A regional emergency-supply service moves cartons, cases and tools to sites that vans can't reach: forest tracks, flooded lanes and muddy yards. Crews now carry them by hand. It needs a six-wheeled, electric, unmanned all-terrain carrier with a flat load deck, driven by radio by someone walking nearby.

It travels on the service's trailers and turns round in narrow lanes, also on asphalt. It must stop when the radio link is lost or when someone presses a stop on the vehicle, and stay put with its power off. Two people must be able to push a dead one.

It takes the wheels that the service already stocks: 25 x 10-12 tyres (635 mm diameter, 240 mm wide) on cast or pressed 12 inch rims, with four M10 x 1.25 studs on a 110 mm circle and an 80 mm pilot. It charges from the service's 51.2 V chargers.

The maker is a small metalworking shop with two fitters and no money for moulds or press tools.

| Need | Target or limit |
|---|---|
| Volume | 10 a year |
| Payload | 200 kg |
| Person dropping onto the deck | 4 kN |
| Load area | at least 1,600 x 1,300 mm |
| Deck height | at most 800 mm |
| Outside length x width | at most 2,500 x 1,750 mm |
| Empty mass | at most 450 kg |
| Ground clearance | at least 180 mm |
| Rated drive power | 6 kW |
| Top speed | at least 7 km/h |
| Turning, laden | within a 3 m lane |
| Slope, laden, climb and hold | 20 degrees |
| Running time at 2 kW mean draw | 2 h |
| Ford | 250 mm deep |
| Air temperature | up to 35 °C |
| Parts and materials | at most €15,000 each |

The designer's answer:

**The turn on asphalt sets the drive**

I start with the 3 m lane. With steered front wheels on a 1.44 m wheelbase, 35 degrees of lock gives a radius of 1.44 / sin 35° = 2.5 m, so a 5 m circle. Skid steering turns the vehicle about its own middle and needs no steering joints, but it scrubs the tyres, and that scrub becomes the largest lasting load on the drives.

My mass budget is 340 kg empty. Summing the pieces gives more: four end wheels with their axles at 21 kg, two middle ones at 27 and a hull of 261 make 399 kg. I use the heavier figure, so 599 kg laden, or 5.9 kN. The axles stand 720 mm apart and the track is 1,320 mm. At a grip of 0.8, the four end wheels resist a turn with 4 x 979 N x 0.72 m x 0.8 = 2,256 N m. Each side must supply 2,256 / 1.32 x 0.3175 = 543 N m.

A 3 kW motor gives 9.5 N m lasting. Through 63:1 at 90 % that is 538 N m a side; through 50:1 it would be 427, too little. At 4,500 rpm, 63:1 gives 8.5 km/h, while 80:1 would give 6.7 and miss the speed. So 63:1 it is, though its lasting torque falls about 1 % short of the turn's. The controllers' limit allows 878 N m for short efforts, and the gearbox is rated for 560 lasting and 1,100 peak.

Six hub motors would do away with chains. But the wheels are unsprung, and on a crest one wheel may have to drive its whole side. A sixth of the power gives it only 180 N m, and six gearboxes and controllers work against the price. I take one drive unit a side, with its hollow gearbox shaft directly on the middle axle. A smaller gearbox with a 22:55 chain stage loses on space: the large sprocket's pitch radius is 167 mm, and the axle lies only 96 mm above the floor.

From each middle axle, two chains run 22:22 to the end axles. With half the laden weight on one end wheel, grip limits its torque to 0.8 x 2,940 x 0.3175 = 747 N m, an 11 kN pull at the 67 mm pitch radius. A 12B chain breaks at 29 kN. A 10B on 22 teeth would see 13 kN against 22, which is thin for a chain that takes shocks.

Whichever strand is slack must stay off the floor, and nobody should have to set four chains by hand. A leaf spring lifts each lower strand on a nylon shoe. When that strand pulls, it presses the leaf flat and runs straight.

**A wide deck over a narrow hull**

A bed between the wheels would sit lower. But at the full 1,750 mm width, two 240 mm tyres leave 1,270 mm, less than the load area needs. So the deck goes over the wheels, and a 1,030 mm hull hangs between them. The deck's top comes to 756 mm. Without suspension the wheels need no travel, so I let the side tubes lie only 2.5 mm higher than the tyres' crowns. A wheel still slides off its studs sideways. With the wheels on, about 20 mm of air remains between these tubes and the tread's shoulders, and packed mud can rub there. If it jams in a trial, the deck must rise, for which its limit leaves 44 mm.

The hull is welded from S235 tube and sheet: two 100 x 40 rails on 50 mm cross tubes, 2 mm lower walls and a 1.2 mm floor with a sloping nose and tail. Steel takes stones and weld repairs, and sawing, laser cutting and bending need no tooling. Three runners, 20 mm deep, protect the floor. The outer two lie under the inner rails; the middle one spans between cross members, so its wall is 3 mm instead of 1.5.

The deck frame is aluminium 6061-T6, all of one tube, 100 x 20 x 2. A person who drops onto the overhang bends an outrigger with 4 kN x 0.245 m = 980 N m. A tube 30 mm high has 1.3 cm³ and would see some 730 MPa, far beyond yield; this one has 9.4 cm³ and sees 104. Beside the welds the alloy yields at about 115. The frame's 13 m weighs about 16 kg; in steel it would be 46. The saving more than pays for plywood of 18 mm instead of 9, and half the thickness would mean four times the bending stress. With all the tubes at one height, the panel lies flat on them and needs no rebate.

**Axles that go in through the wall**

Each end axle runs in two bought flange bearings, with balls 286 mm apart. The wheel's middle plane lies 107 mm outside the outer one. Half the laden weight and the skid force at the ground bend the axle with 2.94 x 107 + 747 = 1,062 N m, or 169 MPa in its 40 mm diameter. The outer bearing then carries about 6.7 kN. A full chain pull is harder on the axle: 11 kN between the bearings makes 11 x 127 x 159 / 286 = 777 N m, about 270 MPa in the 35 mm sprocket seat with its keyways. Torsion, and fatigue at the keyways and the step, are still to be worked out. The axles are turned from heat-treated 42CrMo4 and ground on their seats. They pass with their keys through a 43 mm hole in the wall, so the hull can be welded and painted first.

**Current, air and water**

Six kilowatts at 51.2 V is 117 A before losses, so the main lead is 35 mm² behind a 200 A fuse. Each controller has a 100 A fuse and 16 mm² leads. The 100 Ah iron phosphate pack sits ahead of the gearboxes in a rubber-lined tray; the motors and switchgear lie behind them. Most of the long cables run in clips on one panel, and sheet guards keep them out of the chain bays. Only the stop loop's cables to the front plate run on the chains' side of the guards: adhesive clips hold them to the upper walls, about 190 mm above the chains, and one that came loose could sag towards a chain. They need screwed clips before release.

Two fans in the rear hatch blow an estimated 180 m³/h over controllers and motors. That carries off 60 W per kelvin, so about 1.4 kW of loss warms the air by some 23 K. The hull drains through duckbill valves that a ford presses shut. The deck sits on foam squeezed from 6 to 4 mm.

Each end plate carries two stop buttons between the tyres. On the deck's front corners they would stand behind the tyres, and need a plug so that the deck still lifts off. These four buttons, the charge socket's switch, the release lever's switch and a watchdog relay lie in series ahead of the contactor and both brake coils. Opening any one cuts the drives and the brakes' current, which lets their springs close them. The release lever has no latch: it frees the brakes of a dead vehicle only while a hand holds it up.

**Building and reaching it**

The hull is welded, painted and fitted with its tensioners. Axles and sprockets follow, then the drive units, which slide onto the middle axles from inside. The power panel, chains and battery go in from above, then the end plates. The deck comes down last before the hubs and wheels, on eight M8 bolts driven from below. With a load on the deck, the hatch still reaches the contactor and branch fuses, and the filter mats change from outside.

**Check against the brief**

- Payload, 200 kg: met by estimate when it is spread over the deck; twice that stresses the deck's tubes to less than 10 MPa. On one spot, 200 kg stresses them half as much as the drop below.
- Person's drop, 4 kN: to be tested. I estimate 22 MPa in the panel. Without the panel's help, an outrigger over the wheels sees 104 MPa, a crossbeam struck in the middle of its 0.99 m span 105, and a lengthwise beam between bolts 0.76 m apart 81, all under 115. But the outriggers' welded roots have barely a tenth in hand, so they need gussets or a sum that proves the panel's help. Until a load test, nobody should jump on the overhang, and the frame must pass that test before release.
- Load area: met, 1,788 x 1,494 mm. Deck height: met, 756 mm.
- Outside size: met, about 2,100 mm with the release lever lifted, by 1,560. For the trailers, the hull must still get lashing points.
- Mass: met, 399 kg by my sum, though above my own budget.
- Ground clearance: to be tested. It is 200 mm under the runners while the tyres are round; under the laden vehicle they may squash by 20 mm at most, to be measured at their working pressure.
- Drive power: met, 2 x 3 kW. Speed: met, 8.5 km/h.
- Turning: the corners sweep 2.6 m, met. The torque on asphalt is to be tested: the turn needs 543 N m a side, just past the motors' lasting 538, and that need hangs on the assumed grip and on six equally loaded wheels. The controllers' 878 still turns the vehicle, but the test must show that the motors stay cool through repeated turns. If they don't, the ratio must rise; 70:1 would still give 7.7 km/h.
- Slope: met. Climbing takes 319 N m a side, plus about 70 for rolling, of 538. The brakes hold 10 x 63 = 630.
- Running time: met with a new pack, 5.12 kWh x 0.8 / 2 kW = 2.05 h; an aged one must be drained further than 80 %.
- Ford: to be tested. The axle holes start at 296 mm; below them the hull relies on welds, sealer and valves.
- 35 °C: to be tested. The fans' air would warm to 58 °C, which the controllers' ratings must allow.
- Radio loss, holding without power and charging: provided for, to be proved on stands. Pushing by hand: to be tested, because the gearboxes turn too and one of the two people must hold the lever up. Rolling takes some 440 N laden, and the gearboxes' drag comes on top.
- Stop on the vehicle: met at the front and the rear, where nobody has to reach across a tyre. The sides have no button, and someone there must first step round an end tyre, so the driver must keep people away from the sides and out of its path. This stays open: each side needs a button, which isn't in the model yet.
- Stocked wheels: met, with four M10 x 1.25 studs on 110 mm and an 80 mm pilot.
- Volume, 10 a year: not shown. No piece that the shop makes needs a mould or die of its own, but the two fitters' hours must be added up.
- Price: not costed. Two drive units instead of six, stock tube, laser-cut sheet and bought bearings serve it, but a priced parts list is needed.

The end tyres stand about 120 mm beyond the hull and meet a wall first; there is no bumper. Whether people need one that trips the stop loop is for the risk assessment to settle.

design.py (build123d, millimetres) builds the pieces and their assembly, and ends with product, the parts list, where each made piece names the folder of its shop programs. Its other words: bodies: what moves as one, the first standing still; joins: how the copies of a body hold; joints: a tree, each at 0 in the pose drawn; stops: copies that meet at the end of a range; couples: gears, screws, belts and cables; rolls: how it runs on the floor; cables: drawn only; order: each copy with the way it comes from, and how far; show: about six seconds of the product at work; along: threaded on before the wire is fixed; carries: the load of its use; yearly: how many are made in a year; spec: the ratings, loads, sizes and flows of such a product; drives: what moves each axis; tools: tool points with their payload; unit: two parts of one bought reducer or screw. Part 1 of 4:

FILE: design.py
"""Six-wheeled electric unmanned all-terrain carrier, skid-steered: x across, the front at -y, z up."""

import math
from collections import namedtuple
from copy import deepcopy

from build123d import *


# ---------------------------------------------------------------- running gear
TYRE_D = 635
AXLE_Z = TYRE_D / 2
AXLE_PITCH = 720
STATIONS = (-AXLE_PITCH, 0, AXLE_PITCH)
HUB_FACE_X = 665

# Tyre 25 x 10-12: half sections as (radius, distance from its middle plane)
TREAD_PITCHES = 20
BEAD_R, BEAD_GRIP, BEAD_HALF, FLANGE_R = 152, 2, 89, 166
CARCASS = ((301, 0), (274, 86), (168, 98))  # crown, shoulder, foot of the side wall
LINER = ((288, 22), (276, 55), (258, 85), (232, 103), (200, 104), (172, 87), (160, 77), (148, 77))
LUG_TOPS = ((AXLE_Z, 14), (314, 34), (293, 82), (268, 104), (BEAD_R, 104))
WALL_RINGS = ((0.52, 1.5), (0.8, 1.5), (0.93, 3))  # moulded beads and the rim guard: how far down the side wall, radius
# Lugs: outlines as (across, forward) on a plane at (radius, distance from the middle plane, lean)
SPEAR = ((0, 37), (6, 35), (12, 9), (30, -3), (52, -20), (49, -28), (28, -17), (11, -13), (9, -30), (0, -26))
CLAW = ((-20, 60), (-26, 50), (-24, 33), (-15, 13), (0, -3), (14, -9), (33, -16), (30, 9), (15, 9), (4, 18), (-6, 35), (-12, 53))
CLAW_AT, CLAW_DIMPLES, DIMPLE_D, DIMPLE_DEPTH = (303, 60, 28), ((-19, 47), (-14, 29), (-5, 13)), 7, 5
SPEAR_STEPS, CLAW_STEPS = ((27, 7), (35, 12), (43, 17)), ((16, 5), (22, 8), (28, 11))
CLEAT, CLEAT_AT = ((-11, -22), (14, -26), (6, -4), (-9, 10)), (268, 102, 52)
RIB, RIB_AT = ((-16, 44), (-2, 27), (18, 22), (18, 26), (0, 31), (-13, 47)), (256, 106.5, 55)

# Rims 12 x 7, 4 on 110: sections as (radius, distance outward from the hub's face)
STUD_CIRCLE, WHEEL_STUD_D, PILOT_D = 110, 10, 80
ALLOY_MID, ALLOY_FACE, ALLOY_SEAT = -5, 95, 12
ALLOY_BARREL = ((146, 95), (143, 91), (130, 36), (125, 36), (125, 29), (128, 26), (128, -20), (144, -52), (146, -101), (150, -105), (166, -105), (166, -94),
                (152, -94), (152, -70), (149, -50), (133, -18), (134, 30), (142, 60), (152, 64), (152, 84), (166, 84), (166, 93), (164, 95))
SPOKE_SETS, SPOKE_BACK, SPOKE_FACE, SPOKE_W, SPOKE_DRAFT = 8, 14, 37, 13, 9
SPOKE_CROSS_R, SPOKE_FORK_R, SPOKE_SPREAD = 97, 64, 9
RIM_STUDS, RIM_STUD_R, RIM_STUD_D = 16, 156, 8
CAP_BASE, CAP_TOP = 32, 69
STEEL_MID, STEEL_T, STEEL_SEAT = -10, 2.5, 5
STEEL_BARREL = ((166, 86), (164, 79), (152, 79), (152, 58), (143, 52), (142, 38), (133, 31), (131, -30), (152, -66), (152, -99), (164, -99), (166, -106))
STEEL_DISC = ((40.2, 0), (70, 0), (86, 18), (120, 21), (127, 13), (127, -4))
WINDOWS, WINDOW_IN, WINDOW_OUT, WINDOW_W = 10, 72, 116, 50
ALLOY_VALVE, STEEL_VALVE = (22.5, 130.5, 24, 52), (45, 140, 45, 35)  # angle round the rim, radius, height, lean

# ---------------------------------------------------------------- hull
HULL_HALF_W, HULL_HALF_L = 515, 900
RAIL_W, RAIL_H, TUBE_WALL, RAIL_HALF_L = 100, 40, 1.5, 915
CROSS_W, CROSS_HALF_L, CAP_T = 50, 465, 3
POST_W, POST_Y = 40, 300
LIGHT_W, LIGHT_H, LIGHT_WALL = 20, 40, 1.5  # the tube of the hull's top frame; the deck's tubes are as wide
RAIL_Z = AXLE_Z + CROSS_W / 2
RAIL_TOP = RAIL_Z + RAIL_H
RAIL_IN = HULL_HALF_W - RAIL_W
CROSS_Y = RAIL_HALF_L + CAP_T - CROSS_W / 2
DECK_Z = AXLE_Z + 320  # a wheel slides off its studs under the deck's edge
SLEEVE_PROUD, RIVET_NUT_FLANGE = 2.5, 1.5  # together they set the gap for the deck's seal
SEAL_GAP, FOAM_T, SEAL_W, END_SEAL_W = SLEEVE_PROUD + RIVET_NUT_FLANGE, 6, 30, 14
HULL_TOP = DECK_Z - SEAL_GAP
POST_TOP = HULL_TOP - LIGHT_W
POST_X = HULL_HALF_W - POST_W / 2
VENT_D = 4  # lets the air out of a tube that welding would close
FLOOR_Z, FLOOR_T = 220, 1.2
DRAIN_D, DRAINS_AT = 16, ((325, -770), (325, 770), (250, -380))  # a side: both ends of the chain bay, and the middle bay, each beside a runner
TUB_HALF_L = CROSS_Y - CROSS_W / 2
NOSE = AXLE_Z - CROSS_W / 2 - FLOOR_Z
FLOOR_TOP = FLOOR_Z + FLOOR_T
RUNNER_W, RUNNER_H, RUNNER_L, RUNNER_CAP_L, MIDDLE_RUNNER_WALL = 30, 20, 1580, 25, 3  # skids under the floor
LOWER_WALL_T, UPPER_WALL_T, WALL_HOLE_D, WALL_LAP = 2, 1, 43, 10
PAD_T, PAD_BORE, BOLT_ROOM = 15, 108, 16
HOLD_HOLE, HOLD_HOLES = 5.5, [(y + u, -56) for y in STATIONS for u in (-25, 25)]  # they hold a lower wall on the router, and its pads close them
PAD_X = HULL_HALF_W + LOWER_WALL_T
INNER_X, INNER_T, INNER_TOP, INNER_FLANGE, INNER_HOLE_D, WELD_NUT_HOLE = 285, 3, AXLE_Z + 75, 28, 56, 12.5
INNER_WINDOWS, INNER_WINDOW_Z = ((200, 130), (360, 130), (575, 120)), (-52, 40)  # (place each way along the rail, length); over the axles
RIB_W, RIB_T, RIB_FOOT, RIB_TOP = 20, 4, FLOOR_Z + NOSE + 4, INNER_TOP - 2 * INNER_T - 0.5  # at the ends of the inner rails
MEMBER_W, MEMBER_H, MEMBER_T, PANEL_MEMBERS_Y = 25, 40, 3, (190, 520, 740)
FLOOR_MEMBER_Y = 123  # ahead of the gearboxes and behind them
MEMBER_TOP, MEMBER_LEG = FLOOR_TOP + MEMBER_H, (MEMBER_W - MEMBER_T) / 2
LIMBER_L, LIMBER_H = 36, 12  # notches in the inner rails' foot, which let water past the members' ends
PLY_T, PLATE_TOP, NOTCH_GAP, NOTCH_SQUEEZE = 9, DECK_Z + 28, 3, 1.5
NOTCH_R = 3.5  # left by the cutter
REAR_T = 2
EDGE_BREAK = 0.3  # on both faces of the lower walls, the rear plate and the hatch
POST_SCREWS_Z, TOP_SCREWS_X = (RAIL_TOP + 40, POST_TOP - 40), (-300, 0, 300)
PLATE_SCREWS = (*((s * POST_X, z) for s in (-1, 1) for z in POST_SCREWS_Z), *((x, POST_TOP + LIGHT_W / 2) for x in TOP_SCREWS_X))
SCREW_D, PILOT_HOLE = 4.8, 3.8  # ST4.8 tapping screws
FRAME_NUT_HOLE, WIDE_HOLE = 8.7, 7  # for the M6 clinch nuts and screws of guards, straps and panels

# ---------------------------------------------------------------- deck
DECK_W, DECK_L, PANEL_INSET = 1500, 1800, (3, 6)
# Thick plywood on an aluminium frame: a person who drops onto it with 4 kN stresses the panel to 22 MPa at most, and the tubes to 105 MPa without the panel's help
DECK_WALL, DECK_CORNER, BEAM_H = 2, 3, 100  # one tube for the whole frame
DECK_T = 18
DECK_TOP = DECK_Z + BEAM_H  # the frame's top, on which the panel lies
PANEL_SIZE, PANEL_R = [side - 2 * inset for side, inset in zip((DECK_W, DECK_L), PANEL_INSET)], 5
EDGE_X = (DECK_W - LIGHT_W) / 2
OUTRIGGER_X = (POST_X + EDGE_X) / 2
DECK_BOLTS_Y, RIVET_NUT_D = (-800, -380, 380, 800), 11
PANEL_BOLT_AT, PANEL_BOLT_HOLE, PANEL_BOLT_HEAD = (715, -POST_Y), 6.6, 13.5
DECK_SLEEVE_D, PANEL_SLEEVE_D, SLEEVE_WALL, SLEEVE_PLAY = 14, 12, 2.5, 0.2  # the hull's keep the deck bolts from crushing its tubes; the deck's are tapped for the panel bolts

# ---------------------------------------------------------------- axles
AXLE_D, SEAT_D, FIT, STEP_X, STEP_R = 40, 35, 0.02, 400, 0.8  # the sprockets sit on the smaller diameter, against the step
Bearing = namedtuple("Bearing", "bore ring_d width bolts hole flange height length balls collar screw_d screw_z")
UCF208 = Bearing(AXLE_D, 80, 130, 102, 16, 15, 36, 51, 21, 53, 8, 43)
UCF206 = Bearing(30, 62, 108, 83, 12, 13, 31, 40, 18, 42, 6, 35)
BEARING_X, BEARING_BOLT_D, RING_SET_BACK = PAD_X + PAD_T, 14, 2
HUB_BACK, TAPER_L, TAPER, HUB_FLANGE_D, HUB_FLANGE_T, PILOT_L = -79, 48, 10, 134, 9, 21
HUB_FLOOR = HUB_BACK + TAPER_L
HUB_SECTION = ((AXLE_D / 2 + 0.5, HUB_BACK), (31, HUB_BACK), (32, HUB_BACK + 1), (32, HUB_FLOOR - 11), (35.5, HUB_FLOOR - 6), (35.5, -HUB_FLANGE_T - 4),
               (39.5, -HUB_FLANGE_T), (HUB_FLANGE_D / 2 - 1, -HUB_FLANGE_T), (HUB_FLANGE_D / 2, 1 - HUB_FLANGE_T), (HUB_FLANGE_D / 2, -1), (HUB_FLANGE_D / 2 - 1, 0),
               (PILOT_D / 2, 0), (PILOT_D / 2, PILOT_L - 1), (PILOT_D / 2 - 1, PILOT_L), (35.5, PILOT_L), (35, PILOT_L - 0.5), (35, 2), (30, 0), (30, HUB_FLOOR),
               (AXLE_D / 2 - TAPER_L / TAPER / 2, HUB_FLOOR), (AXLE_D / 2 - 0.5 / TAPER / 2, HUB_BACK + 0.5))
STUD_HOLE, STUD_L, SCALLOP_D, SCALLOP_AT = 12, 53, 76, 80
SPROCKET_L, SPACER_D, SPACER_BORE = 50, 42, SEAT_D + 0.2
SEATS_X = (STEP_X - 2 * SPROCKET_L, STEP_X - SPROCKET_L)  # for the rear chain and the front one
RING_X = INNER_X - RING_SET_BACK  # where the inner bearing's ring, or the gearbox's hollow shaft, ends
GEARBOX_W = 146
GEARBOX_X, HOLLOW_SHAFT_L = INNER_X - GEARBOX_W / 2, GEARBOX_W - 2 * RING_SET_BACK
END_WASHER_X, DRIVE_WASHER_X = INNER_X - UCF206.length, RING_X - HOLLOW_SHAFT_L
# Along an axle, from its step; its inner end stays 1 short of the washer, which clamps ring, spacers and sprockets against the step
TAPER_Z = HUB_FACE_X + HUB_BACK - STEP_X
SHOULDER_Z, AXLE_TIP, AXLE_THREAD, AXLE_THREAD_PITCH, RELIEF_W = TAPER_Z + TAPER_L - 2, TAPER_Z + TAPER_L + 20, 24, 1.5, 4
AXLE_R, SEAT_R, JOURNAL_R = ((d - FIT) / 2 for d in (AXLE_D, SEAT_D, UCF206.bore))
END_Z, DRIVE_END_Z, JOURNAL_Z = (x + 1 - STEP_X for x in (END_WASHER_X, DRIVE_WASHER_X, RING_X))
OUTER_END = ((AXLE_R, 0), (AXLE_R, TAPER_Z + FIT * TAPER), (AXLE_D / 2 - (TAPER_L - 2) / TAPER / 2, SHOULDER_Z), (10.8, SHOULDER_Z), (10.8, SHOULDER_Z + RELIEF_W),
             (AXLE_THREAD / 2, SHOULDER_Z + RELIEF_W), (AXLE_THREAD / 2, AXLE_TIP - 1.2), (10.8, AXLE_TIP))
BEARING_END = ((JOURNAL_R - 1, END_Z), (JOURNAL_R, END_Z + 1), (JOURNAL_R, JOURNAL_Z), (SEAT_R, JOURNAL_Z + SEAT_R - JOURNAL_R), (SEAT_R, 0))
GEARBOX_END = ((SEAT_R - 1, DRIVE_END_Z), (SEAT_R, DRIVE_END_Z + 1), (SEAT_R, 0))
END_BOLT_D, END_TAP_DEPTH, END_DRILL_D, END_DRILL_DEPTH, END_WASHER_D, END_WASHER_T = 12, 24, 10.2, 30, 45, 10
# Keys 10 x 8 to DIN 6885 A, as (length, depth of the seat's floor from the axis, middle); sprockets and gearbox have two each, opposite
KEY_W, KEY_H, KEY_ROOM, KEYWAY_R, KEY_FLOOR = 10, 8, 0.5, 0.5, SEAT_D / 2 - 5
Key = namedtuple("Key", "length floor middle")
HUB_KEY, GEARBOX_KEY = Key(40, 14, (TAPER_Z + SHOULDER_Z) / 2), Key(125, KEY_FLOOR, GEARBOX_X - STEP_X)
SPROCKET_KEYS = [Key(45, KEY_FLOOR, x + SPROCKET_L / 2 - STEP_X) for x in SEATS_X]

# ---------------------------------------------------------------- chain drive (ISO 606 12B-1)
PITCH, ROLLER_D, CHAIN_INSIDE, PLATE_H, LINK_T, PIN_D, PIN_L = 19.05, 12.07, 11.68, 16, 1.7, 5.72, 22.5
AXLE_TEETH, LINKS = 22, 98
BED_R, BED_ANGLE, TOOTH_W, TOOTH_RISE, TOOTH_CHAMFER, SPROCKET_HUB_D = 6.2, 128, 11, 4, (6, 1.5), 60
LANES_X = [x + SPROCKET_L - TOOTH_W / 2 for x in SEATS_X]
# Tensioners: a leaf spring lifts each lower strand on a shoe, with 47 N when the chain is new and 36 N at its wear limit of 1.5 %.
# A strand that pulls presses its leaf flat (58 N, 680 MPa) and runs straight, 21 over the floor, so the shoe never bears the chain's pull.
LEAF_SEAT_L, LEAF_SEAT_W, LEAF_SEAT_T = 135, 40, 8
LEAF_SEAT_X, LEAF_Z = INNER_X + INNER_T + LEAF_SEAT_L / 2, FLOOR_TOP + LEAF_SEAT_T
LEAF_T, LEAF_ROOT_W, LEAF_TIP_W, LEAF_STRAIGHT = 2.5, 40, 24, 190
LEAF_R, LEAF_RISE, LEAF_FREE = 2200, 7.8, 34  # its bow under a new chain, and the degrees by which it is rolled further
LEAF_BOLT_D, LEAF_BOLT_HOLE, LEAF_BOLTS, LEAF_WASHER_T = 6, 6.6, ((-8, -11), (-8, 11)), 1.6
SHOE_R, SHOE_H, SHOE_SKIRT, SHOE_BACK, SHOE_FRONT = 40, 13.5, 5, 22, 10  # the rollers' track and its height over the leaf; how far the leaf lies under it, each way from its crown
SHOE_RIB, SHOE_RIB_H, SHOE_GROOVE, SHOE_W, SHOE_CHEEK_H = 10.5, 4, 26, 34, 8
SHOE_SCREWS, SHOE_SCREW_HOLE, SHOE_PILOT, SHOE_PILOT_DEPTH = ((-11, 0), (2, 0)), 4, 2.8, 8.5

# ---------------------------------------------------------------- drive unit, about the middle of its hollow shaft
GEAR_RATIO, GEAR_EFFICIENCY, MOTOR_RATED, MOTOR_LIMIT, MOTOR_TOP_RPM = 63, 0.9, 9.5, 15.5, 4500  # the limit is the controller's, at 130 A
GEARBOX_BOLTS = [(y, z) for y in (-75, 75) for z in (-56, 56)]
MOTOR_AT = (0, 135, 25)
MOTOR_FLANGE, MOTOR_FLANGE_T, MOTOR_SPIGOT, MOTOR_BOLTS, MOTOR_D, MOTOR_L, MOTOR_SHAFT = 130, 14, 110, 102.5, 128, 205, 22  # 130 frame
MOTOR_LEADS, MOTOR_LEAD_R, MOTOR_LEAD_Z = (-34, -14, 14, 34), 78, 167  # U, V, W and the sensors
TAIL_SCREWS = (60, 180, 300)  # angles of the brake's and the cowl's screws
BRAKE_D, BRAKE_L, BRAKE_BOLT_CIRCLE, BRAKE_LEAD = 105, 43, 90, (75, 0, 9)
YOKE_Z, YOKE_REACH, YOKE_SWING = 30, 125, 10  # the brake's hand release
COWL_D, COWL_Z, COWL_SCREW_Z = 142, (190, 278), 197
IMPELLER_Z, IMPELLER_HUB_D, IMPELLER_SCREW_D, IMPELLER_SCREW_Z = (256, 270), 38, 6, 264

# ---------------------------------------------------------------- guards, battery and electrics
GUARD_T, GUARD_H, GUARD_LIP, GUARD_HALF_L, GUARD_SCREWS_X, GUARD_SCREWS_Y = 1, 110, 12, 800, 15, (-780, -390, 0, 390, 780)
BATTERY, BATTERY_Y, STRAP_Y = (240, 522, 218), -390, 130
STRAPS_Y = (BATTERY_Y - STRAP_Y, BATTERY_Y + STRAP_Y)
TRAY_T, TRAY_H, MAT_T = 1.5, 30, 3
TRAY_ROOM, LINER_L, LINER_H = MAT_T, 100, 25  # rubber liners, cut from the mat's sheet, fill the room round the pack
BATTERY_Z = MEMBER_TOP + TRAY_T + MAT_T
BATTERY_TOP = BATTERY_Z + BATTERY[2]
POLES, POLE_D, CHARGE_PORT, HANDLE_Y, HANDLE_W, HANDLE_H = ((-92, 235), (92, 235)), 16, (40, 235), 190, 140, 50
STRAP_PAD_L, STRAP_PAD_X, STRAP_GAP = 40, 98, 4
STRAP_T, STRAP_W, STRAP_H, STRAP_SCREW_X = 3, 25, BATTERY_TOP + STRAP_GAP - MEMBER_TOP, 142
STRAP_LEG, STRAP_FOOT = BATTERY[0] / 2 + TRAY_ROOM + TRAY_T + 0.5, STRAP_SCREW_X + 12
PANEL_T, PANEL_SCREW_X, CLINCH_HOLE, FOOT_T = 2, 129, 6.4, 5
PANEL_EDGE = ((138, 152), (138, 456), (277, 456), (277, 665), (175, 665), (175, 795))  # between the motors, under the controllers, between the rear axles
PANEL_TOP = MEMBER_TOP + PANEL_T
# Each unit on the panel: its place, and its screws from there
CONTROLLER_Y, CONTROLLER_SCREWS = 562, [(x, y) for x in (-55, 55) for y in (-94, 94)]
CONTROLLERS_AT = ((GEARBOX_X, CONTROLLER_Y), (-GEARBOX_X, CONTROLLER_Y))
FUSE_AT, FUSE_SCREWS = (-104, 215), ((0, -50), (0, 50))
BRANCH_AT, BRANCH_SCREWS = (80, 714), ((0, -50), (0, 50))
FEED_FUSE_AT, FEED_FUSE_SCREWS = (-155, 722), ((0, -38), (0, 38))
MINUS_AT, MINUS_SCREWS = (66, 592), ((0, -52), (0, 52))
CONTACTOR_AT, CONTACTOR_SCREWS = (-45, 740), ((0, -43), (0, 43))
CONVERTER_AT, CONVERTER_SCREWS = (-38, 590), ((-44, 0), (44, 0))
BOX_AT, BOX_FEET = (0, 272), [(x, y) for x in (-68, 68) for y in (-60, 60)]
# Terminals, from their unit's origin
PHASES = [(x, -70, 68) for x in MOTOR_LEADS]
B_PLUS, CONTROL_SOCKET, B_MINUS = ((x, 70, 68) for x in (-35, 0, 35))
FUSE_STUDS = ((0, -30, 45), (0, 30, 45))
BRANCH_STUDS = ((0, 28, 40), (18, -28, 40), (-18, -28, 40))  # in, to the left controller, to the right one
FEED_FUSE_STUDS = ((0, 18, 40), (0, -18, 40))
MINUS_STUDS = [(0, y, 40) for y in (-36, -12, 12, 36)]
CONTACTOR_STUDS, COIL_PLUG = ((-13, 0, 82), (13, 0, 82)), (10, -22, 70)
CONVERTER_LEADS = ((-22, 0, 38), (22, 0, 38), (0, -25, 38), (0, 25, 38))  # plus and minus in; 12 V to the board and to the fans
STUD_D, LUG_DROP = 10, 7  # a lead that leaves sideways lies so far under its stud's top
HOLDER_H, CONTACTOR_D, CONTACTOR_H = 22, 64, 64
FUSE_BODY, BRANCH_BODY, FEED_FUSE_BODY, MINUS_BODY = (34, 84, 4), (64, 84, 4), (24, 60, 4), (28, 93, 3)  # width, length, corner
CATCH_W, CATCH_L, BARB, BARB_L = 12, 12, 0.5, 3
COVER_WALL, COVER_ROOM, BOOT_D, BOOT_L, BOOT_GRIP = 1.5, 6, 18, 30, 18  # no stud of the 51.2 V circuit is left bare
BOOT_BORE = 0.94  # of the stud that it grips
MAIN_LEAD_D, BRANCH_LEAD_D, TAP_LEAD_D = 12, 9, 6  # 35, 16 and 6 mm2
CONTROLLER_H, ISOLATOR_DEPTH, POLE_H, POLE_LEAD_Z = 50, 45, 16, 9
# In the rear plate: (x, z) and the hole
ISOLATOR_AT, ISOLATOR_HOLE, ISOLATOR_SCREWS, ISOLATOR_STUDS = (-240, 470), 53, ((-28, -28), (28, 28)), ((20, 0, -65), (-20, 0, -65))
SOCKET_AT, SOCKET_HOLE, SOCKET_SCREWS, SOCKET_L = (-240, 565), 31, ((-26, 0), (26, 0)), 45
SOCKET_POWER, SOCKET_PILOT = (0, -6, -SOCKET_L - 8), (0, 8, -SOCKET_L - 8)
BRACKET_AT, BRACKET_SCREWS, BRACKET_T, BRACKET_BEND = (340, 600), ((-14, 0), (14, 0)), 3, 4
BRACKET_W, BRACKET_FOOT, BRACKET_H, BRACKET_REACH = 50, 15, 150, 68
AERIAL_OUT, AERIAL_HOLE, AERIAL_L, AERIAL_H = 45, 12.5, 16, 175  # it stands upright behind the deck, and rises above it
GLAND_AT, GLAND_HOLE, GLAND_L = (BRACKET_AT[0], 568), 12.5, 8
STOPS_AT, STOP_HOLE, STOP_SCREWS, STOP_L, STOP_RISE, STOP_BOX = ((440, 585), (-440, 585)), 17, ((-24, 0), (24, 0)), 20, 50, (72, 100, 56)
RELEASE_AT, RELEASE_HOLE, RELEASE_SCREWS, RELEASE_L = (240, 540), 31, ((-22, 55), (22, -28)), 25
RELEASE_PIVOT, RELEASE_ARM, RELEASE_SWING, RELEASE_CABLES = (30, 28), 170, 45, (-6, 6)  # the pivot lies over the cables, and off the plate
HATCH_AT, HATCH_OPENING, HATCH_RIM, STANDOFF_D = (0, 495), (330, 186), 20, 7.1
HATCH_SCREWS = [(i * (HATCH_OPENING[0] + HATCH_RIM) / 2, j * (HATCH_OPENING[1] + HATCH_RIM) / 2) for i in (-1, 0, 1) for j in (-1, 0, 1) if i or j]
# Cooling air: in through two filter fans in the hatch, out through a filter at each side of the rear plate, clear of the tyres' spray; (frame, cut-out, depth)
FAN, FANS_X, FAN_LEAD = (150, 125, 60), (-82, 82), (0, -50, -70)
OUTLET, OUTLETS_AT, FILTER_MAT_T = (*FAN[:2], 20), ((385, 470), (-385, 470)), 12
# Control box and board
BOX_INSIDE, BOX_WALL, BOX_H, BOX_RIM, BOX_RIM_H, LID_T, BUFFER_H = (104, 178), 3, 80, 5, 10, 3, 15
BOX_Z = PANEL_TOP + BUFFER_H
PORTS_X, PORTS_Z, PORT_D, PORT_BACK, PORT_L, PLUG_Z, PLUG_L = (-39, -13, 13, 39), (36, 60), 12, 8, 15, 7, 45  # M12 x 1 connectors
EAR_W, END_EARS, SIDE_EARS = 10, [(x, 102) for x in (-48, 0, 48)], [(65, y) for y in (-32, 32)]
LID_SCREWS = [(s * x, s * y) for x, y in (*END_EARS, *SIDE_EARS) for s in (-1, 1)]
CORD_D, GROOVE_W, GROOVE_DEPTH = 3, 4.2, 2
BOARD_W, BOARD_L, BOARD_R, BOARD_T, BOARD_AT, BOARD_HOLE = 96, 124, 3, 1.6, (0, 12, 12), 3.2
BOARD_SCREWS = ((-26, 40), (26, 40), (-42, -56), (42, -56), (0, -4))
PLUG_ROWS, RECEIVER_PLUG = (52, 28), (20, -54)
RECEIVER_AT, RECEIVER_PINS, RECEIVER_AERIAL = (22, -68), (-17, 0, 18), (17, 0, 22)
# The cables run in three lanes on the panel, and under the hull's top frame
CLIP_W, CLIP_H, CLIP_FOOT, LEFT_LANE, MIDDLE_LANE, RIGHT_LANE = 26, 13, 8, 108, 30, -108
CLIPS_AT = [(x, y) for x, places in ((LEFT_LANE, (280, 415)), (MIDDLE_LANE, (525, 655)), (RIGHT_LANE, (450, 640))) for y in places]
TOP_CLIP, TOP_CLIPS_X, TOP_LANE = (8, 7, 8), (-330, 0, 330), LIGHT_H / 2 - HULL_HALF_L
SIDE_CLIPS_Y = (-720, -360, 0, 360, 720)  # on the upper walls, for the stop loop's way to the front and back


# ================================================================ shared shapes
def polar(radius, degrees):
    return radius * math.cos(math.radians(degrees)), radius * math.sin(math.radians(degrees))


def square(pitch):
    return [(i * pitch / 2, j * pitch / 2) for i in (-1, 1) for j in (-1, 1)]


def section(points, plane=Plane.XZ):
    """A closed outline through the points; on the XZ plane these are (radius, height)."""
    with BuildSketch(plane) as outline:
        with BuildLine():
            Polyline(*points, close=True)
        make_face()
    return outline.sketch


def strip(points, thickness, radius, plane=Plane.XZ):
    """The section of bent sheet: the metal lies to the left of the line through the points; radius is the inner one."""
    ways = [(Vector(b) - Vector(a)).normalized() for a, b in zip(points, points[1:])]
    lefts = [Vector(-w.Y, w.X) for w in ways]
    shifts = [lefts[0], *((a + b) / (1 + a.dot(b)) for a, b in zip(lefts, lefts[1:])), lefts[-1]]
    near = [Vector(p) for p in points]
    far = [p + s * thickness for p, s in zip(near, shifts)]
    with BuildSketch(plane) as outline:
        with BuildLine():
            Polyline(*near, *far[::-1], close=True)
        make_face()
        for k in range(1, len(points) - 1):
            inner, outer = (far[k], near[k]) if ways[k - 1].cross(ways[k]).Z > 0 else (near[k], far[k])
            fillet(outline.vertices().sort_by_distance(inner)[0], radius)
            fillet(outline.vertices().sort_by_distance(outer)[0], radius + thickness)
    return outline.sketch


def rod(d, start, end, at=(0, 0), plane=Plane.XY, mode=Mode.ADD):
    """A cylinder square to the plane, from start to end."""
    with Locations(plane * Pos(*at, (start + end) / 2)):
        Cylinder(d / 2, abs(end - start), mode=mode)


def bore(d, start, end, at=(0, 0), plane=Plane.XY):
    rod(d, start, end, at, plane, Mode.SUBTRACT)


def block(x, y, z, mode=Mode.ADD):
    """A box between three pairs of bounds."""
    with Locations((sum(x) / 2, sum(y) / 2, sum(z) / 2)):
        Box(abs(x[1] - x[0]), abs(y[1] - y[0]), abs(z[1] - z[0]), mode=mode)


def hexagon(flats, start, end, mode=Mode.ADD):
    with BuildSketch(Plane.XY.offset(start)) as outline:
        RegularPolygon(flats / 2, 6, major_radius=False)
    extrude(outline.sketch, end - start, mode=mode)


# Planes whose normals are the x and the y axis: "at" is (y, z) on the first and (x, z) on the second, whose normal is -y
ON_X, ON_Y = Plane.YZ, Plane.XZ


# ================================================================ tyres and rims (bought; the axis is z, outward is +z)
def both_sides(half):
    return [*half, *((r, -w) for r, w in half[::-1])]


def tread_plane(radius, across, lean):
    """Tangent to the tread: x runs toward the outer shoulder, y rearward, z out of the rubber."""
    c, s = polar(1, lean)
    return Plane((radius, 0, across), x_dir=(-s, 0, c), z_dir=(c, 0, s))


def stub(outline, at, depth, above=0):
    """A lug's outline, standing on the tread."""
    plane = tread_plane(*at)
    return extrude(section([(u, -t) for u, t in outline], plane.offset(-depth)), depth + above, dir=plane.z_dir, mode=Mode.PRIVATE)


def lug(outline, at, dimples, steps, depth):
    """A lug cut to the crown, with dimples, and with steps (from where across, how far down) at its outer end."""
    plane = tread_plane(*at)
    with BuildPart() as part:
        add(stub(outline, at, depth, 5))
        revolve(section(both_sides(LUG_TOPS)).rotate(Axis.Z, -30), Axis.Z, 60, mode=Mode.INTERSECT)
        for u, t in dimples:
            bore(DIMPLE_D, -DIMPLE_DEPTH - t * t / TYRE_D, 5, (u, -t), plane)
        for u, down in steps:
            with Locations(plane * Pos(u + math.copysign(30, u), 0, 15 - down)):
                Box(60, 140, 30, mode=Mode.SUBTRACT)
    return part.part


def make_tyre():
    """Mud tyre 25 x 10-12: a row of spears between two rows of claws, cleats and ribs on the shoulders."""
    wings = [(s * u, down) for s in (-1, 1) for u, down in SPEAR_STEPS]
    spear = lug([*SPEAR, *((-u, t) for u, t in SPEAR[-2:0:-1])], (AXLE_Z, 0, 0), [(0, 12)], wings, 27)
    shoulder = [lug(CLAW, CLAW_AT, CLAW_DIMPLES, CLAW_STEPS, 25), stub(CLEAT, CLEAT_AT, 12), stub(RIB, RIB_AT, 10)]
    pitch = [spear, *shoulder, *(mirror(one, Plane.XY) for one in shoulder)]
    with BuildPart() as tyre:
        with BuildSketch(Plane.XZ):
            with BuildLine():
                edge = both_sides([*CARCASS[1:], (FLANGE_R + 1, BEAD_HALF), (BEAD_R - BEAD_GRIP, BEAD_HALF)])
                top = ThreePointArc(edge[-1], CARCASS[0], edge[0])
                walls = TangentArc(edge[0], edge[1], tangent=top % 1), TangentArc(edge[-1], edge[-2], tangent=-(top % 0))
                Polyline(*edge[1:-1])
            make_face()
            for down, radius in WALL_RINGS:
                with Locations(*(wall @ down for wall in walls)):
                    Circle(radius)
        revolve(axis=Axis.Z)
        revolve(section(both_sides(LINER)), Axis.Z, mode=Mode.SUBTRACT)
        add([deepcopy(one).rotate(Axis.Z, 360 * k / TREAD_PITCHES) for one in pitch for k in range(TREAD_PITCHES)], clean=False)
    return tyre.part


def valve_place(angle, radius, height, lean):
    """On the rim's open face, with z along the valve, which leans toward the axis."""
    return Rot(0, 0, angle) * Pos(radius, 0, height) * Rot(0, -lean, 0)


def valve_seat(valve):
    """A flat boss in the barrel with the 11.3 hole of a TR412 valve."""
    plane = Plane(valve_place(*valve))
    rod(18, -10, 4, plane=plane)
    bore(16, 4, 40, plane=plane)
    bore(16, -20, -10, plane=plane)
    bore(11.3, -10, 4, plane=plane)


def nut_seats(height):
    """Four stud holes with 60 degree seats that open at this height."""
    for k in range(4):
        x, y = polar(STUD_CIRCLE / 2, 90 * k)
        bore(11, -1, height, (x, y))
        with Locations((x, y, height)):
            Cone(5.5, 7.5, 3.5, align=(Align.CENTER, Align.CENTER, Align.MAX), mode=Mode.SUBTRACT)


def spoke(start, end):
    """One drafted bar of the alloy rim's star."""
    way = Vector(end) - Vector(start)
    with BuildSketch(Plane.XY.offset(SPOKE_BACK)) as foot:
        with Locations(Location((Vector(start) + Vector(end)) / 2, math.degrees(math.atan2(way.Y, way.X)))):
            Rectangle(way.length + SPOKE_W * 0.8, SPOKE_W)
    return extrude(foot.sketch, SPOKE_FACE - SPOKE_BACK, taper=SPOKE_DRAFT, mode=Mode.PRIVATE)


def make_alloy_rim():
    """Cast rim of the end wheels: a deep dish, a flat lip for sixteen studs, eight crossed spoke sets."""
    cross, half = (SPOKE_CROSS_R, 0), 180 / SPOKE_SETS
    bars = [spoke(cross, polar(r, s * a)) for s in (-1, 1) for r, a in ((131, SPOKE_SPREAD), (SPOKE_FORK_R, half))]
    bars.append(spoke(polar(SPOKE_FORK_R, half), polar(PILOT_D / 2, half)))
    with BuildPart() as rim:
        with PolarLocations(0, SPOKE_SETS):
            add(bars)
        rod(263, 0, SPOKE_FACE + 1, mode=Mode.INTERSECT)
        revolve(section(ALLOY_BARREL), Axis.Z)
        revolve(section([(0, 0), (70, 0), (76, 18), (44, 18), (43, CAP_BASE), (0, CAP_BASE)]), Axis.Z)
        bore(PILOT_D + 0.3, -1, CAP_BASE)
        bore(PILOT_D + 2, CAP_BASE - 9, CAP_BASE - 5)
        bore(88, CAP_BASE, SPOKE_FACE + 1)
        for k in range(4):
            bore(25, ALLOY_SEAT, SPOKE_FACE + 1, polar(STUD_CIRCLE / 2, 90 * k))
        nut_seats(ALLOY_SEAT)
        with Locations((0, 0, ALLOY_FACE)), PolarLocations(RIM_STUD_R, RIM_STUDS, 180 / RIM_STUDS):
            Hole(2.5, 7)
        valve_seat(ALLOY_VALVE)
    return rim.part


def make_steel_rim():
    """Pressed rim of the middle wheels: a stepped barrel, and a dished centre with ten rounded three-sided windows."""
    with BuildPart() as rim:
        revolve(strip(STEEL_DISC, STEEL_SEAT, 3), Axis.Z)
        with BuildSketch() as windows:
            with PolarLocations(0, WINDOWS, 180 / WINDOWS):
                Polygon((WINDOW_IN, 0), (WINDOW_OUT, -WINDOW_W / 2), (WINDOW_OUT, WINDOW_W / 2), align=None)
            fillet(windows.vertices(), 9)
        extrude(amount=40, mode=Mode.SUBTRACT)
        revolve(strip(STEEL_BARREL[::-1], STEEL_T, 1.5), Axis.Z)
        nut_seats(STEEL_SEAT)
        valve_seat(STEEL_VALVE)
    return rim.part


def make_rim_stud():
    with BuildPart() as stud:
        rod(RIM_STUD_D, 0, 3)
        fillet(stud.edges().sort_by(Axis.Z)[-1], 2)
        rod(5.02, -6, 0)
    return stud.part


def make_centre_cap():
    """A fluted cone with a round boss, on a spigot whose bead snaps into a groove in the rim's bore."""
    height = CAP_TOP - CAP_BASE
    with BuildPart() as cap:
        revolve(section([(0, height - 1), (20, height - 1), (21, height), (25, height), (29, height - 4), (42, 3), (42, 0), (40.1, 0), (40.1, -5),
                         (40.7, -5.6), (39.6, -8), (38, -8), (38, 0), (22, height - 5), (0, height - 5)]), Axis.Z)
        rib = extrude(section([(26, height - 6), (32, height - 6), (43, 4), (39, 4)], Plane.XZ.offset(-4)), 8, dir=(0, -1, 0), mode=Mode.PRIVATE)
        with PolarLocations(0, SPOKE_SETS, 180 / SPOKE_SETS):
            add(rib)
    return cap.part


def make_valve():
    """Snap-in valve TR412 with its cap."""
    with BuildPart() as valve:
        revolve(section([(0, -14), (7.5, -14), (7.5, -10), (5.65, -10), (5.65, 4), (7, 4), (4, 14), (4, 20), (4.8, 20), (4.8, 32), (0, 32)]), Axis.Z)
    return valve.part


def make_wheel_nut():
    """M10 x 1.25, 17 across flats, with a 60 degree cone under z = 0."""
    with BuildPart() as nut:
        hexagon(17, 0.5, 13)
        revolve(section([(0, -3.5), (5.5, -3.5), (7.5, 0), (7.8, 0.5), (0, 0.5)]), Axis.Z)
        bore(WHEEL_STUD_D, -4, 14)
    return nut.part


# ================================================================ hull and deck
def tube(w, h, wall, length, mitred=False, corner=None):
    """Box section along x, w wide and h high, cold-formed unless its corner radius is given; a mitred one is longest on its +y side."""
    corner = corner or 2 * wall
    with BuildSketch(Plane.YZ) as outline:
        RectangleRounded(w, h, corner)
        RectangleRounded(w - 2 * wall, h - 2 * wall, corner - wall, mode=Mode.SUBTRACT)
    extrude(outline.sketch, length / 2, both=True)
    if mitred:
        long, short = length / 2 + 1, length / 2 - w - 1
        extrude(section([(-long, w / 2 + 1), (-short, -w / 2 - 1), (short, -w / 2 - 1), (long, w / 2 + 1)], Plane.XY), h, both=True, mode=Mode.INTERSECT)


def plate(w, h, radius, thickness, at=(0, 0)):
    with BuildSketch() as outline:
        with Locations(at):
            RectangleRounded(w, h, radius)
    extrude(outline.sketch, thickness)


def holes(d, places, plane=Plane.XY, reach=60):
    with BuildSketch(plane) as circles:
        with Locations(*places):
            Circle(d / 2)
    extrude(circles.sketch, reach, both=True, mode=Mode.SUBTRACT)


def windows(w, h, radius, places, plane=Plane.XY, reach=40):
    with BuildSketch(plane) as outline:
        with Locations(*places):
            RectangleRounded(w, h, radius)
    extrude(outline.sketch, reach, both=True, mode=Mode.SUBTRACT)


def mirrored(half):
    """An outline from its +x half, bottom to top."""
    return [*half, *((-x, y) for x, y in half[::-1])]


def tub_outline(inset, top):
    """The floor's shape seen from the side, as (y, height over the axles)."""
    low, corner = FLOOR_Z - AXLE_Z, inset * math.tan(math.radians(22.5))
    return mirrored([(TUB_HALF_L - NOSE - corner, low + inset), (TUB_HALF_L - inset, low + NOSE + corner), (TUB_HALF_L - inset, top)])


def make_rail():
    """Its outer wall is opened behind the bearing pads' upper bolts."""
    with BuildPart() as rail:
        tube(RAIL_W, RAIL_H, TUBE_WALL, 2 * RAIL_HALF_L)
        bore(VENT_D, -RAIL_H, 0, (AXLE_PITCH / 4, 0))
        holes(BOLT_ROOM, [(y + u, AXLE_Z + v - RAIL_Z - RAIL_H / 2) for y in STATIONS for u, v in square(UCF208.bolts) if v > 0], ON_Y.offset(-RAIL_W / 2), 5)
    return rail.part


def make_rail_cap():
    with BuildPart() as cap:
        plate(RAIL_W, RAIL_H, 2 * TUBE_WALL, CAP_T)
    return cap.part


def make_cross_tube():
    with BuildPart() as cross:
        tube(CROSS_W, CROSS_W, TUBE_WALL, 2 * CROSS_HALF_L)
        bore(VENT_D, -CROSS_W, 0)
    return cross.part


def make_cross_cap():
    with BuildPart() as cap:
        plate(CROSS_W, CROSS_W, 2 * TUBE_WALL, CAP_T)
    return cap.part


def make_post(screws=()):
    middle = (RAIL_TOP + POST_TOP) / 2
    with BuildPart() as post:
        tube(POST_W, POST_W, TUBE_WALL, POST_TOP - RAIL_TOP)
        bore(VENT_D, -POST_W, 0, (RAIL_TOP + 15 - middle, 0), ON_Y)
        for z in screws:
            bore(PILOT_HOLE, 0, POST_W, (z - middle, 0), ON_Y)
    return post.part


def make_rear_post():
    return make_post(POST_SCREWS_Z)


def make_top_side():
    """Top frame of the hull"""
    with BuildPart() as side:
        tube(LIGHT_H, LIGHT_W, LIGHT_WALL, 2 * HULL_HALF_L, mitred=True)
        holes(DECK_SLEEVE_D + SLEEVE_PLAY, [(y, 0) for y in DECK_BOLTS_Y])
    return side.part


def make_top_end():
    with BuildPart() as end:
        tube(LIGHT_H, LIGHT_W, LIGHT_WALL, 2 * HULL_HALF_W, mitred=True)
        for x in TOP_SCREWS_X:
            bore(PILOT_HOLE, -LIGHT_H, 0, (x, 0), ON_Y)
    return end.part


def make_floor():
    """A pan with a sloping nose and tail that lap the cross tubes"""
    half = [(TUB_HALF_L - NOSE, 0), (TUB_HALF_L, NOSE), (TUB_HALF_L, RAIL_Z - FLOOR_Z)]
    with BuildPart() as floor:
        extrude(strip([*((-y, z) for y, z in half[::-1]), *half], FLOOR_T, 2, ON_X), HULL_HALF_W, both=True)
        holes(DRAIN_D, [(s * x, s * y) for x, y in DRAINS_AT for s in (-1, 1)], reach=5)
    return floor.part


def make_runner(wall=TUBE_WALL):
    """A skid under the floor, backed by an inner rail; its long side lies on the floor"""
    with BuildPart() as runner:
        tube(RUNNER_H, RUNNER_W, wall, RUNNER_L, mitred=True)
        bore(VENT_D, -RUNNER_W, 0)
    return runner.part


def make_middle_runner():
    """Spans from member to member; grounded on one point, the laden vehicle stresses it to about 150 MPa at most"""
    return make_runner(MIDDLE_RUNNER_WALL)


def make_runner_cap():
    with BuildPart() as cap:
        plate(RUNNER_W, RUNNER_CAP_L, TUBE_WALL, TUBE_WALL)
    return cap.part


def make_lower_wall():
    """Laps the rail; it rises to the rail's top behind each bearing pad. The edges of its outline are broken."""
    lap, top, half = RAIL_Z + WALL_LAP - AXLE_Z, RAIL_TOP - AXLE_Z, UCF208.width / 2 + 10
    with BuildPart() as wall:
        extrude(section(tub_outline(0, top), Plane.XY), LOWER_WALL_T, dir=(0, 0, 1))
        windows(AXLE_PITCH - 2 * half, 2 * (top - lap), 15, [(s * AXLE_PITCH / 2, top) for s in (-1, 1)])
        holes(WALL_HOLE_D, [(y, 0) for y in STATIONS])
        holes(HOLD_HOLE, HOLD_HOLES)
        holes(BOLT_ROOM, [(y + u, v) for y in STATIONS for u, v in square(UCF208.bolts)])
    return wall.part


def make_upper_wall():
    """Dark sheet behind the posts; its corners are notched for the top frame."""
    high, end = POST_TOP - RAIL_TOP, HULL_HALF_L - LIGHT_H
    with BuildPart() as wall:
        extrude(section(mirrored([(HULL_HALF_L - 6, 0), (HULL_HALF_L - 6, high - 1), (end - 1, high - 1), (end - 1, high + 12)]), Plane.XY), UPPER_WALL_T, dir=(0, 0, 1))
    return wall.part


def make_bearing_pad():
    """UCF208 pattern, tapped M14; the housing seats on its bare face, with liquid flange sealant"""
    with BuildPart() as pad:
        plate(UCF208.width, UCF208.width, 14, PAD_T)
        holes(PAD_BORE, [(0, 0)])
        holes(BEARING_BOLT_D, square(UCF208.bolts))
    return pad.part


WELD_NUTS = [*((s * AXLE_PITCH + u, v) for s in (-1, 1) for u, v in square(UCF206.bolts)), *GEARBOX_BOLTS]
LIMBERS_Y = sorted({s * (y + MEMBER_LEG) for y in (*STRAPS_Y, -FLOOR_MEMBER_Y, *PANEL_MEMBERS_Y) for s in (-1, 1)})  # both ways, so that one rail serves either side


def make_inner_rail():
    """Carries the gearbox and the end axles' inner bearings on its flat side, and the guard on its flange; its origin is on the middle axle"""
    top, low = INNER_TOP - AXLE_Z, FLOOR_TOP - AXLE_Z
    with BuildPart() as rail:
        extrude(strip([(INNER_FLANGE, top), (0, top), (0, low)], INNER_T, INNER_T), TUB_HALF_L, both=True)
        with BuildSketch(ON_X) as side:
            Polygon(*tub_outline(FLOOR_T, top + 1), align=None)
            fillet(side.vertices().sort_by(Axis.Y)[:4], 8)
        extrude(amount=INNER_FLANGE, both=True, mode=Mode.INTERSECT)
        for y, length in INNER_WINDOWS:
            windows(length, INNER_WINDOW_Z[1] - INNER_WINDOW_Z[0], 25, [(s * y, sum(INNER_WINDOW_Z) / 2) for s in (-1, 1)], ON_X)
        windows(LIMBER_L, 2 * LIMBER_H, 6, [(y, low) for y in LIMBERS_Y], ON_X)
        holes(INNER_HOLE_D, [(y, 0) for y in STATIONS], ON_X)
        holes(WELD_NUT_HOLE, WELD_NUTS, ON_X)
        holes(FRAME_NUT_HOLE, [(GUARD_SCREWS_X, y) for y in GUARD_SCREWS_Y], Plane.XY.offset(top), 5)
    return rail.part


def make_end_rib():
    """Flat bar on edge; it takes the moment that a bearing's overhang puts into the inner rail"""
    with BuildPart() as rib:
        Box(RIB_TOP - RIB_FOOT, RIB_T, RIB_W)
    return rib.part


def make_member(screw_x=None):
    """Angle 40 x 25 x 3, plain or with two clinch nuts; it is turned over, stands on the floor with its long leg, and backs the middle runner"""
    with BuildPart() as member:
        extrude(section([(0, 0), (MEMBER_W, 0), (MEMBER_W, MEMBER_T), (MEMBER_T, MEMBER_T), (MEMBER_T, MEMBER_H), (0, MEMBER_H)], ON_X), INNER_X, both=True)
        if screw_x:
            holes(FRAME_NUT_HOLE, [(s * screw_x, MEMBER_W / 2) for s in (-1, 1)])
    return member.part


def make_floor_member():
    return make_member()


def make_battery_member():
    return make_member(STRAP_SCREW_X)


def make_panel_member():
    return make_member(PANEL_SCREW_X)


def end_outline(top):
    """An end plate as (x, height), notched for the rails."""
    notch = (RAIL_IN - NOTCH_GAP, RAIL_TOP + NOTCH_GAP - RAIL_Z)
    with BuildSketch() as outline:
        Polygon(*mirrored([(notch[0], 0), notch, (HULL_HALF_W, notch[1]), (HULL_HALF_W, top - RAIL_Z)]), align=None)
        fillet([outline.vertices().sort_by_distance((s * notch[0], notch[1]))[0] for s in (-1, 1)], NOTCH_R)
    return outline.sketch


def make_front_plate():
    """Bonded to the posts and the top frame, so that no screws show; carries two stop buttons, placed as on the rear plate."""
    with BuildPart() as front:
        extrude(end_outline(PLATE_TOP), PLY_T, dir=(0, 0, 1))
        holes(5.5, STOP_HOLES)
        holes(STOP_HOLE, [on_rear(at) for at in STOPS_AT])
    return front.part


def on_rear(at, offset=(0, 0)):
    """A place in the rear plate, in that plate's own coordinates."""
    return -at[0] + offset[0], at[1] - RAIL_Z + offset[1]


REAR_NUTS = [*(on_rear(SOCKET_AT, p) for p in SOCKET_SCREWS), *(on_rear(RELEASE_AT, p) for p in RELEASE_SCREWS)]
BRACKET_NUTS = [on_rear(BRACKET_AT, p) for p in BRACKET_SCREWS]
ISOLATOR_HOLES, STOP_HOLES = [on_rear(ISOLATOR_AT, p) for p in ISOLATOR_SCREWS], [on_rear(at, p) for at in STOPS_AT for p in STOP_SCREWS]

def make_rear_plate():
    """Screwed on a bed of sealant; carries the hatch, both air outlets, isolator, charge socket, brake release, both stop buttons and the aerial's bracket.
    The edges of its outline and of the hatch's opening are broken"""
    with BuildPart() as rear:
        extrude(end_outline(HULL_TOP), REAR_T, dir=(0, 0, 1))
        windows(*HATCH_OPENING, 10, [on_rear(HATCH_AT)])
        windows(OUTLET[1], OUTLET[1], 3, [on_rear(at) for at in OUTLETS_AT])
        holes(STANDOFF_D, [on_rear(HATCH_AT, p) for p in HATCH_SCREWS])
        holes(6.5, [on_rear(at) for at in PLATE_SCREWS])
        holes(5.5, ISOLATOR_HOLES + STOP_HOLES)
        holes(CLINCH_HOLE, REAR_NUTS + BRACKET_NUTS)
        holes(STOP_HOLE, [on_rear(at) for at in STOPS_AT])
        for at, d in ((ISOLATOR_AT, ISOLATOR_HOLE), (SOCKET_AT, SOCKET_HOLE), (RELEASE_AT, RELEASE_HOLE), (GLAND_AT, GLAND_HOLE)):
            holes(d, [on_rear(at)])
    return rear.part


def make_hatch():
    """Carries both fans, and gives a way in to the contactor and the branch fuses with the deck loaded. The edges of its outline are broken"""
    with BuildPart() as hatch:
        plate(*(side + 2 * HATCH_RIM for side in HATCH_OPENING), 10, REAR_T)
        windows(FAN[1], FAN[1], 3, [(x, 0) for x in FANS_X])
        holes(5.5, HATCH_SCREWS)
    return hatch.part


def make_hatch_seal():
    """Its holes hug the stand-offs, which set its squeeze"""
    with BuildPart() as seal:
        plate(*(side + 2 * HATCH_RIM for side in HATCH_OPENING), 10, FOAM_T)
        windows(*HATCH_OPENING, 10, [(0, 0)])
        holes(7, HATCH_SCREWS)
    return seal.part


def make_notch_seal():
    """Fills the gap between a rail and an end plate's notch; its origin is on the rail's inner bottom edge"""
    grow, r = NOTCH_GAP + NOTCH_SQUEEZE, 2 * TUBE_WALL
    with BuildPart() as seal:
        extrude(strip([(0, 0), (0, RAIL_H), (RAIL_W - r, RAIL_H)], grow, r, Plane.XY), FOAM_T, dir=(0, 0, 1))
    return seal.part


def make_deck_edge(length):
    with BuildPart() as edge:
        tube(LIGHT_W, BEAM_H, DECK_WALL, length, mitred=True, corner=DECK_CORNER)
        bore(VENT_D, -BEAM_H, 0)
    return edge.part


def make_deck_side():
    return make_deck_edge(DECK_L)


def make_deck_end():
    return make_deck_edge(DECK_W)


def deck_beam(length):
    tube(LIGHT_W, BEAM_H, DECK_WALL, length, corner=DECK_CORNER)


def make_bearer():
    """In line with two outriggers, over two posts. Its vent lies in the side wall, where bending leaves no stress"""
    with BuildPart() as bearer:
        deck_beam(2 * POST_X - LIGHT_W)
        bore(VENT_D, 0, LIGHT_W, plane=ON_Y)
    return bearer.part


def make_stringer():
    """Lies on the hull's seal; rivet nuts in its underside, spotted through the hull's sleeves, take the deck bolts"""
    with BuildPart() as stringer:
        deck_beam(DECK_L - 2 * LIGHT_W)
        for y in DECK_BOLTS_Y:
            bore(RIVET_NUT_D, -BEAM_H, 0, (y, 0))
        bore(VENT_D, 0, LIGHT_W, (POST_Y / 2, 0), ON_Y)
    return stringer.part


def make_outrigger():
    with BuildPart() as outrigger:
        deck_beam(EDGE_X - POST_X - LIGHT_W)
        holes(PANEL_SLEEVE_D + SLEEVE_PLAY, [(PANEL_BOLT_AT[0] - OUTRIGGER_X, 0)])
    return outrigger.part


def make_sleeve(d, length, wall=SLEEVE_WALL):
    with BuildPart() as sleeve:
        rod(d, -length / 2, length / 2, plane=ON_X)
        bore(d - 2 * wall, -length / 2, length / 2, plane=ON_X)
    return sleeve.part


def make_deck_sleeve():
    return make_sleeve(DECK_SLEEVE_D, LIGHT_W + 2 * SLEEVE_PROUD)


def make_panel_sleeve():
    """Round bar through an outrigger, tapped M6 from above"""
    top = BEAM_H / 2
    with BuildPart() as sleeve:
        rod(PANEL_SLEEVE_D, -top, top, plane=ON_X)
        bore(6, top - 22, top, plane=ON_X)
        bore(5, top - 28, top - 22, plane=ON_X)
    return sleeve.part


def make_deck_panel():
    """Bonded to the frame; two countersunk bolts pass through it into the frame's tapped sleeves."""
    with BuildPart() as panel:
        plate(*PANEL_SIZE, PANEL_R, DECK_T)
        with Locations(*((s * PANEL_BOLT_AT[0], s * PANEL_BOLT_AT[1], DECK_T) for s in (-1, 1))):
            CounterSinkHole(PANEL_BOLT_HOLE / 2, PANEL_BOLT_HEAD / 2, counter_sink_angle=90)
    return panel.part


def make_side_seal():
    """Its holes hug the sleeves"""
    with BuildPart() as seal:
        plate(SEAL_W, 2 * HULL_HALF_L - 6, 1, FOAM_T)
        holes(DECK_SLEEVE_D - 0.5, [(0, y) for y in DECK_BOLTS_Y])
    return seal.part


def make_end_seal():
    with BuildPart() as seal:
        plate(2 * POST_X - SEAL_W, END_SEAL_W, 1, FOAM_T)
    return seal.part


def make_drain_valve():
    """A rubber duckbill: water in the hull opens its lips, water outside shuts them. It ends above the runners' soles"""
    r, tip = DRAIN_D / 2, 4 - RUNNER_H
    with BuildPart() as valve:
        revolve(section([(0, tip), (r - 1, tip), (r - 1, -4), (r + 0.7, -0.6), (r + 0.7, 0), (r, 0), (r, FLOOR_T), (r + 3, FLOOR_T), (r + 3, FLOOR_T + 0.5), (r, FLOOR_T + 1), (0, FLOOR_T + 1)]), Axis.Z)
        extrude(section(mirrored([(1, tip), (r - 1, -5), (r + 3, -5), (r + 3, FLOOR_T + 1)])), DRAIN_D, both=True, mode=Mode.INTERSECT)
        revolve(section([(0, tip + 3), (r - 3, -4), (r - 3, FLOOR_T + 1), (0, FLOOR_T + 1)]), Axis.Z, mode=Mode.SUBTRACT)
        block((-0.1, 0.1), (3 - r, r - 3), (tip, -4), Mode.SUBTRACT)
    return valve.part


# ================================================================ axles and bearings (the axis is z, the key lies toward +x)
def key_shape(key, w=KEY_W, height=KEY_H, side=1, mode=Mode.ADD):
    """A round-ended key, or its seat, in a shaft along z."""
    with BuildSketch(ON_X.offset(side * key.floor)) as outline:
        with Locations((0, key.middle)):
            SlotOverall(key.length, w, 90)
    extrude(outline.sketch, side * height, mode=mode)


def keyway(key, start, end, side=1):
    """The key's groove in a bore along z."""
    roof = key.floor + KEY_H + KEY_ROOM
    with BuildSketch(Plane.XY.offset(start)) as outline:
        with Locations((side * roof / 2, 0)):
            RectangleRounded(roof, KEY_W, KEYWAY_R)
    extrude(outline.sketch, end - start, mode=Mode.SUBTRACT)


def make_axle(inner_end, paired_keys):
    end = inner_end[0][1]
    with BuildPart() as axle:
        with BuildSketch(Plane.XZ) as outline:
            add(section([(0, end), *inner_end, *OUTER_END, (0, AXLE_TIP)], Plane.XY))
            fillet(outline.vertices().sort_by_distance(inner_end[-1])[0], STEP_R)
        revolve(axis=Axis.Z)
        bore(END_BOLT_D, end, end + END_TAP_DEPTH)
        bore(END_DRILL_D, end + END_TAP_DEPTH, end + END_DRILL_DEPTH)
        key_shape(HUB_KEY, mode=Mode.SUBTRACT)
        for key in paired_keys:
            for side in (1, -1):
                key_shape(key, side=side, mode=Mode.SUBTRACT)
    return axle.part


def make_end_axle():
    """One sprocket, on either seat; a spacer fills the other."""
    return make_axle(BEARING_END, SPROCKET_KEYS)


def make_drive_axle():
    """Two sprockets; it runs on through the gearbox's hollow shaft, which is its inner bearing."""
    return make_axle(GEARBOX_END, [GEARBOX_KEY, *SPROCKET_KEYS])


def make_key(key):
    with BuildPart() as part:
        key_shape(Key(key.length, 0, 0))
    return part.part


def spacer_section(length):
    inner, outer = SPACER_BORE / 2, SPACER_D / 2
    return ((inner + 1, 0), (outer - 0.3, 0), (outer, 0.3), (outer, length - 0.3), (outer - 0.3, length), (inner + 1, length), (inner, length - 1), (inner, 1))


def make_spacer(length):
    with BuildPart() as spacer:
        revolve(section(spacer_section(length)), Axis.Z)
    return spacer.part


def make_short_spacer():
    return make_spacer(SEATS_X[0] - RING_X)


def make_long_spacer():
    return make_spacer(SPROCKET_L)


SCALLOPS = [polar(SCALLOP_AT, 45 + 90 * k) for k in range(4)]


def make_hub():
    """Wheel face 4 on 110 with an 80 pilot, cut to four ears; the nut lies deep in its hollow."""
    with BuildPart() as hub:
        revolve(section(HUB_SECTION), Axis.Z)
        keyway(HUB_KEY, HUB_BACK, HUB_FLOOR)
        holes(SCALLOP_D, SCALLOPS, reach=HUB_FLANGE_T + 1)
        holes(STUD_HOLE, [polar(STUD_CIRCLE / 2, 90 * k) for k in range(4)], reach=HUB_FLANGE_T)
    return hub.part


def make_hub_nut():
    """Flanged and self-locking; at 250 N m it draws the hub on so that the taper alone holds 870 N m."""
    with BuildPart() as nut:
        revolve(section([(0, 0), (24, 0), (24, 2.5), (18, 6), (14, 14), (14, 18), (0, 18)]), Axis.Z)
        hexagon(36, 0, 14)
        holes(AXLE_THREAD, [(0, 0)])
    return nut.part


def make_wheel_stud():
    """M10 x 1.25, with a knurled neck."""
    with BuildPart() as stud:
        back = -HUB_FLANGE_T
        revolve(section([(0, back - 4), (8, back - 4), (8, back), (6.02, back), (6.02, -2), (5, -1), (5, STUD_L - 1), (4, STUD_L), (0, STUD_L)]), Axis.Z)
    return stud.part


def make_end_washer():
    with BuildPart() as washer:
        rod(END_WASHER_D, 0, END_WASHER_T)
        holes(END_BOLT_D + 1, [(0, 0)])
    return washer.part
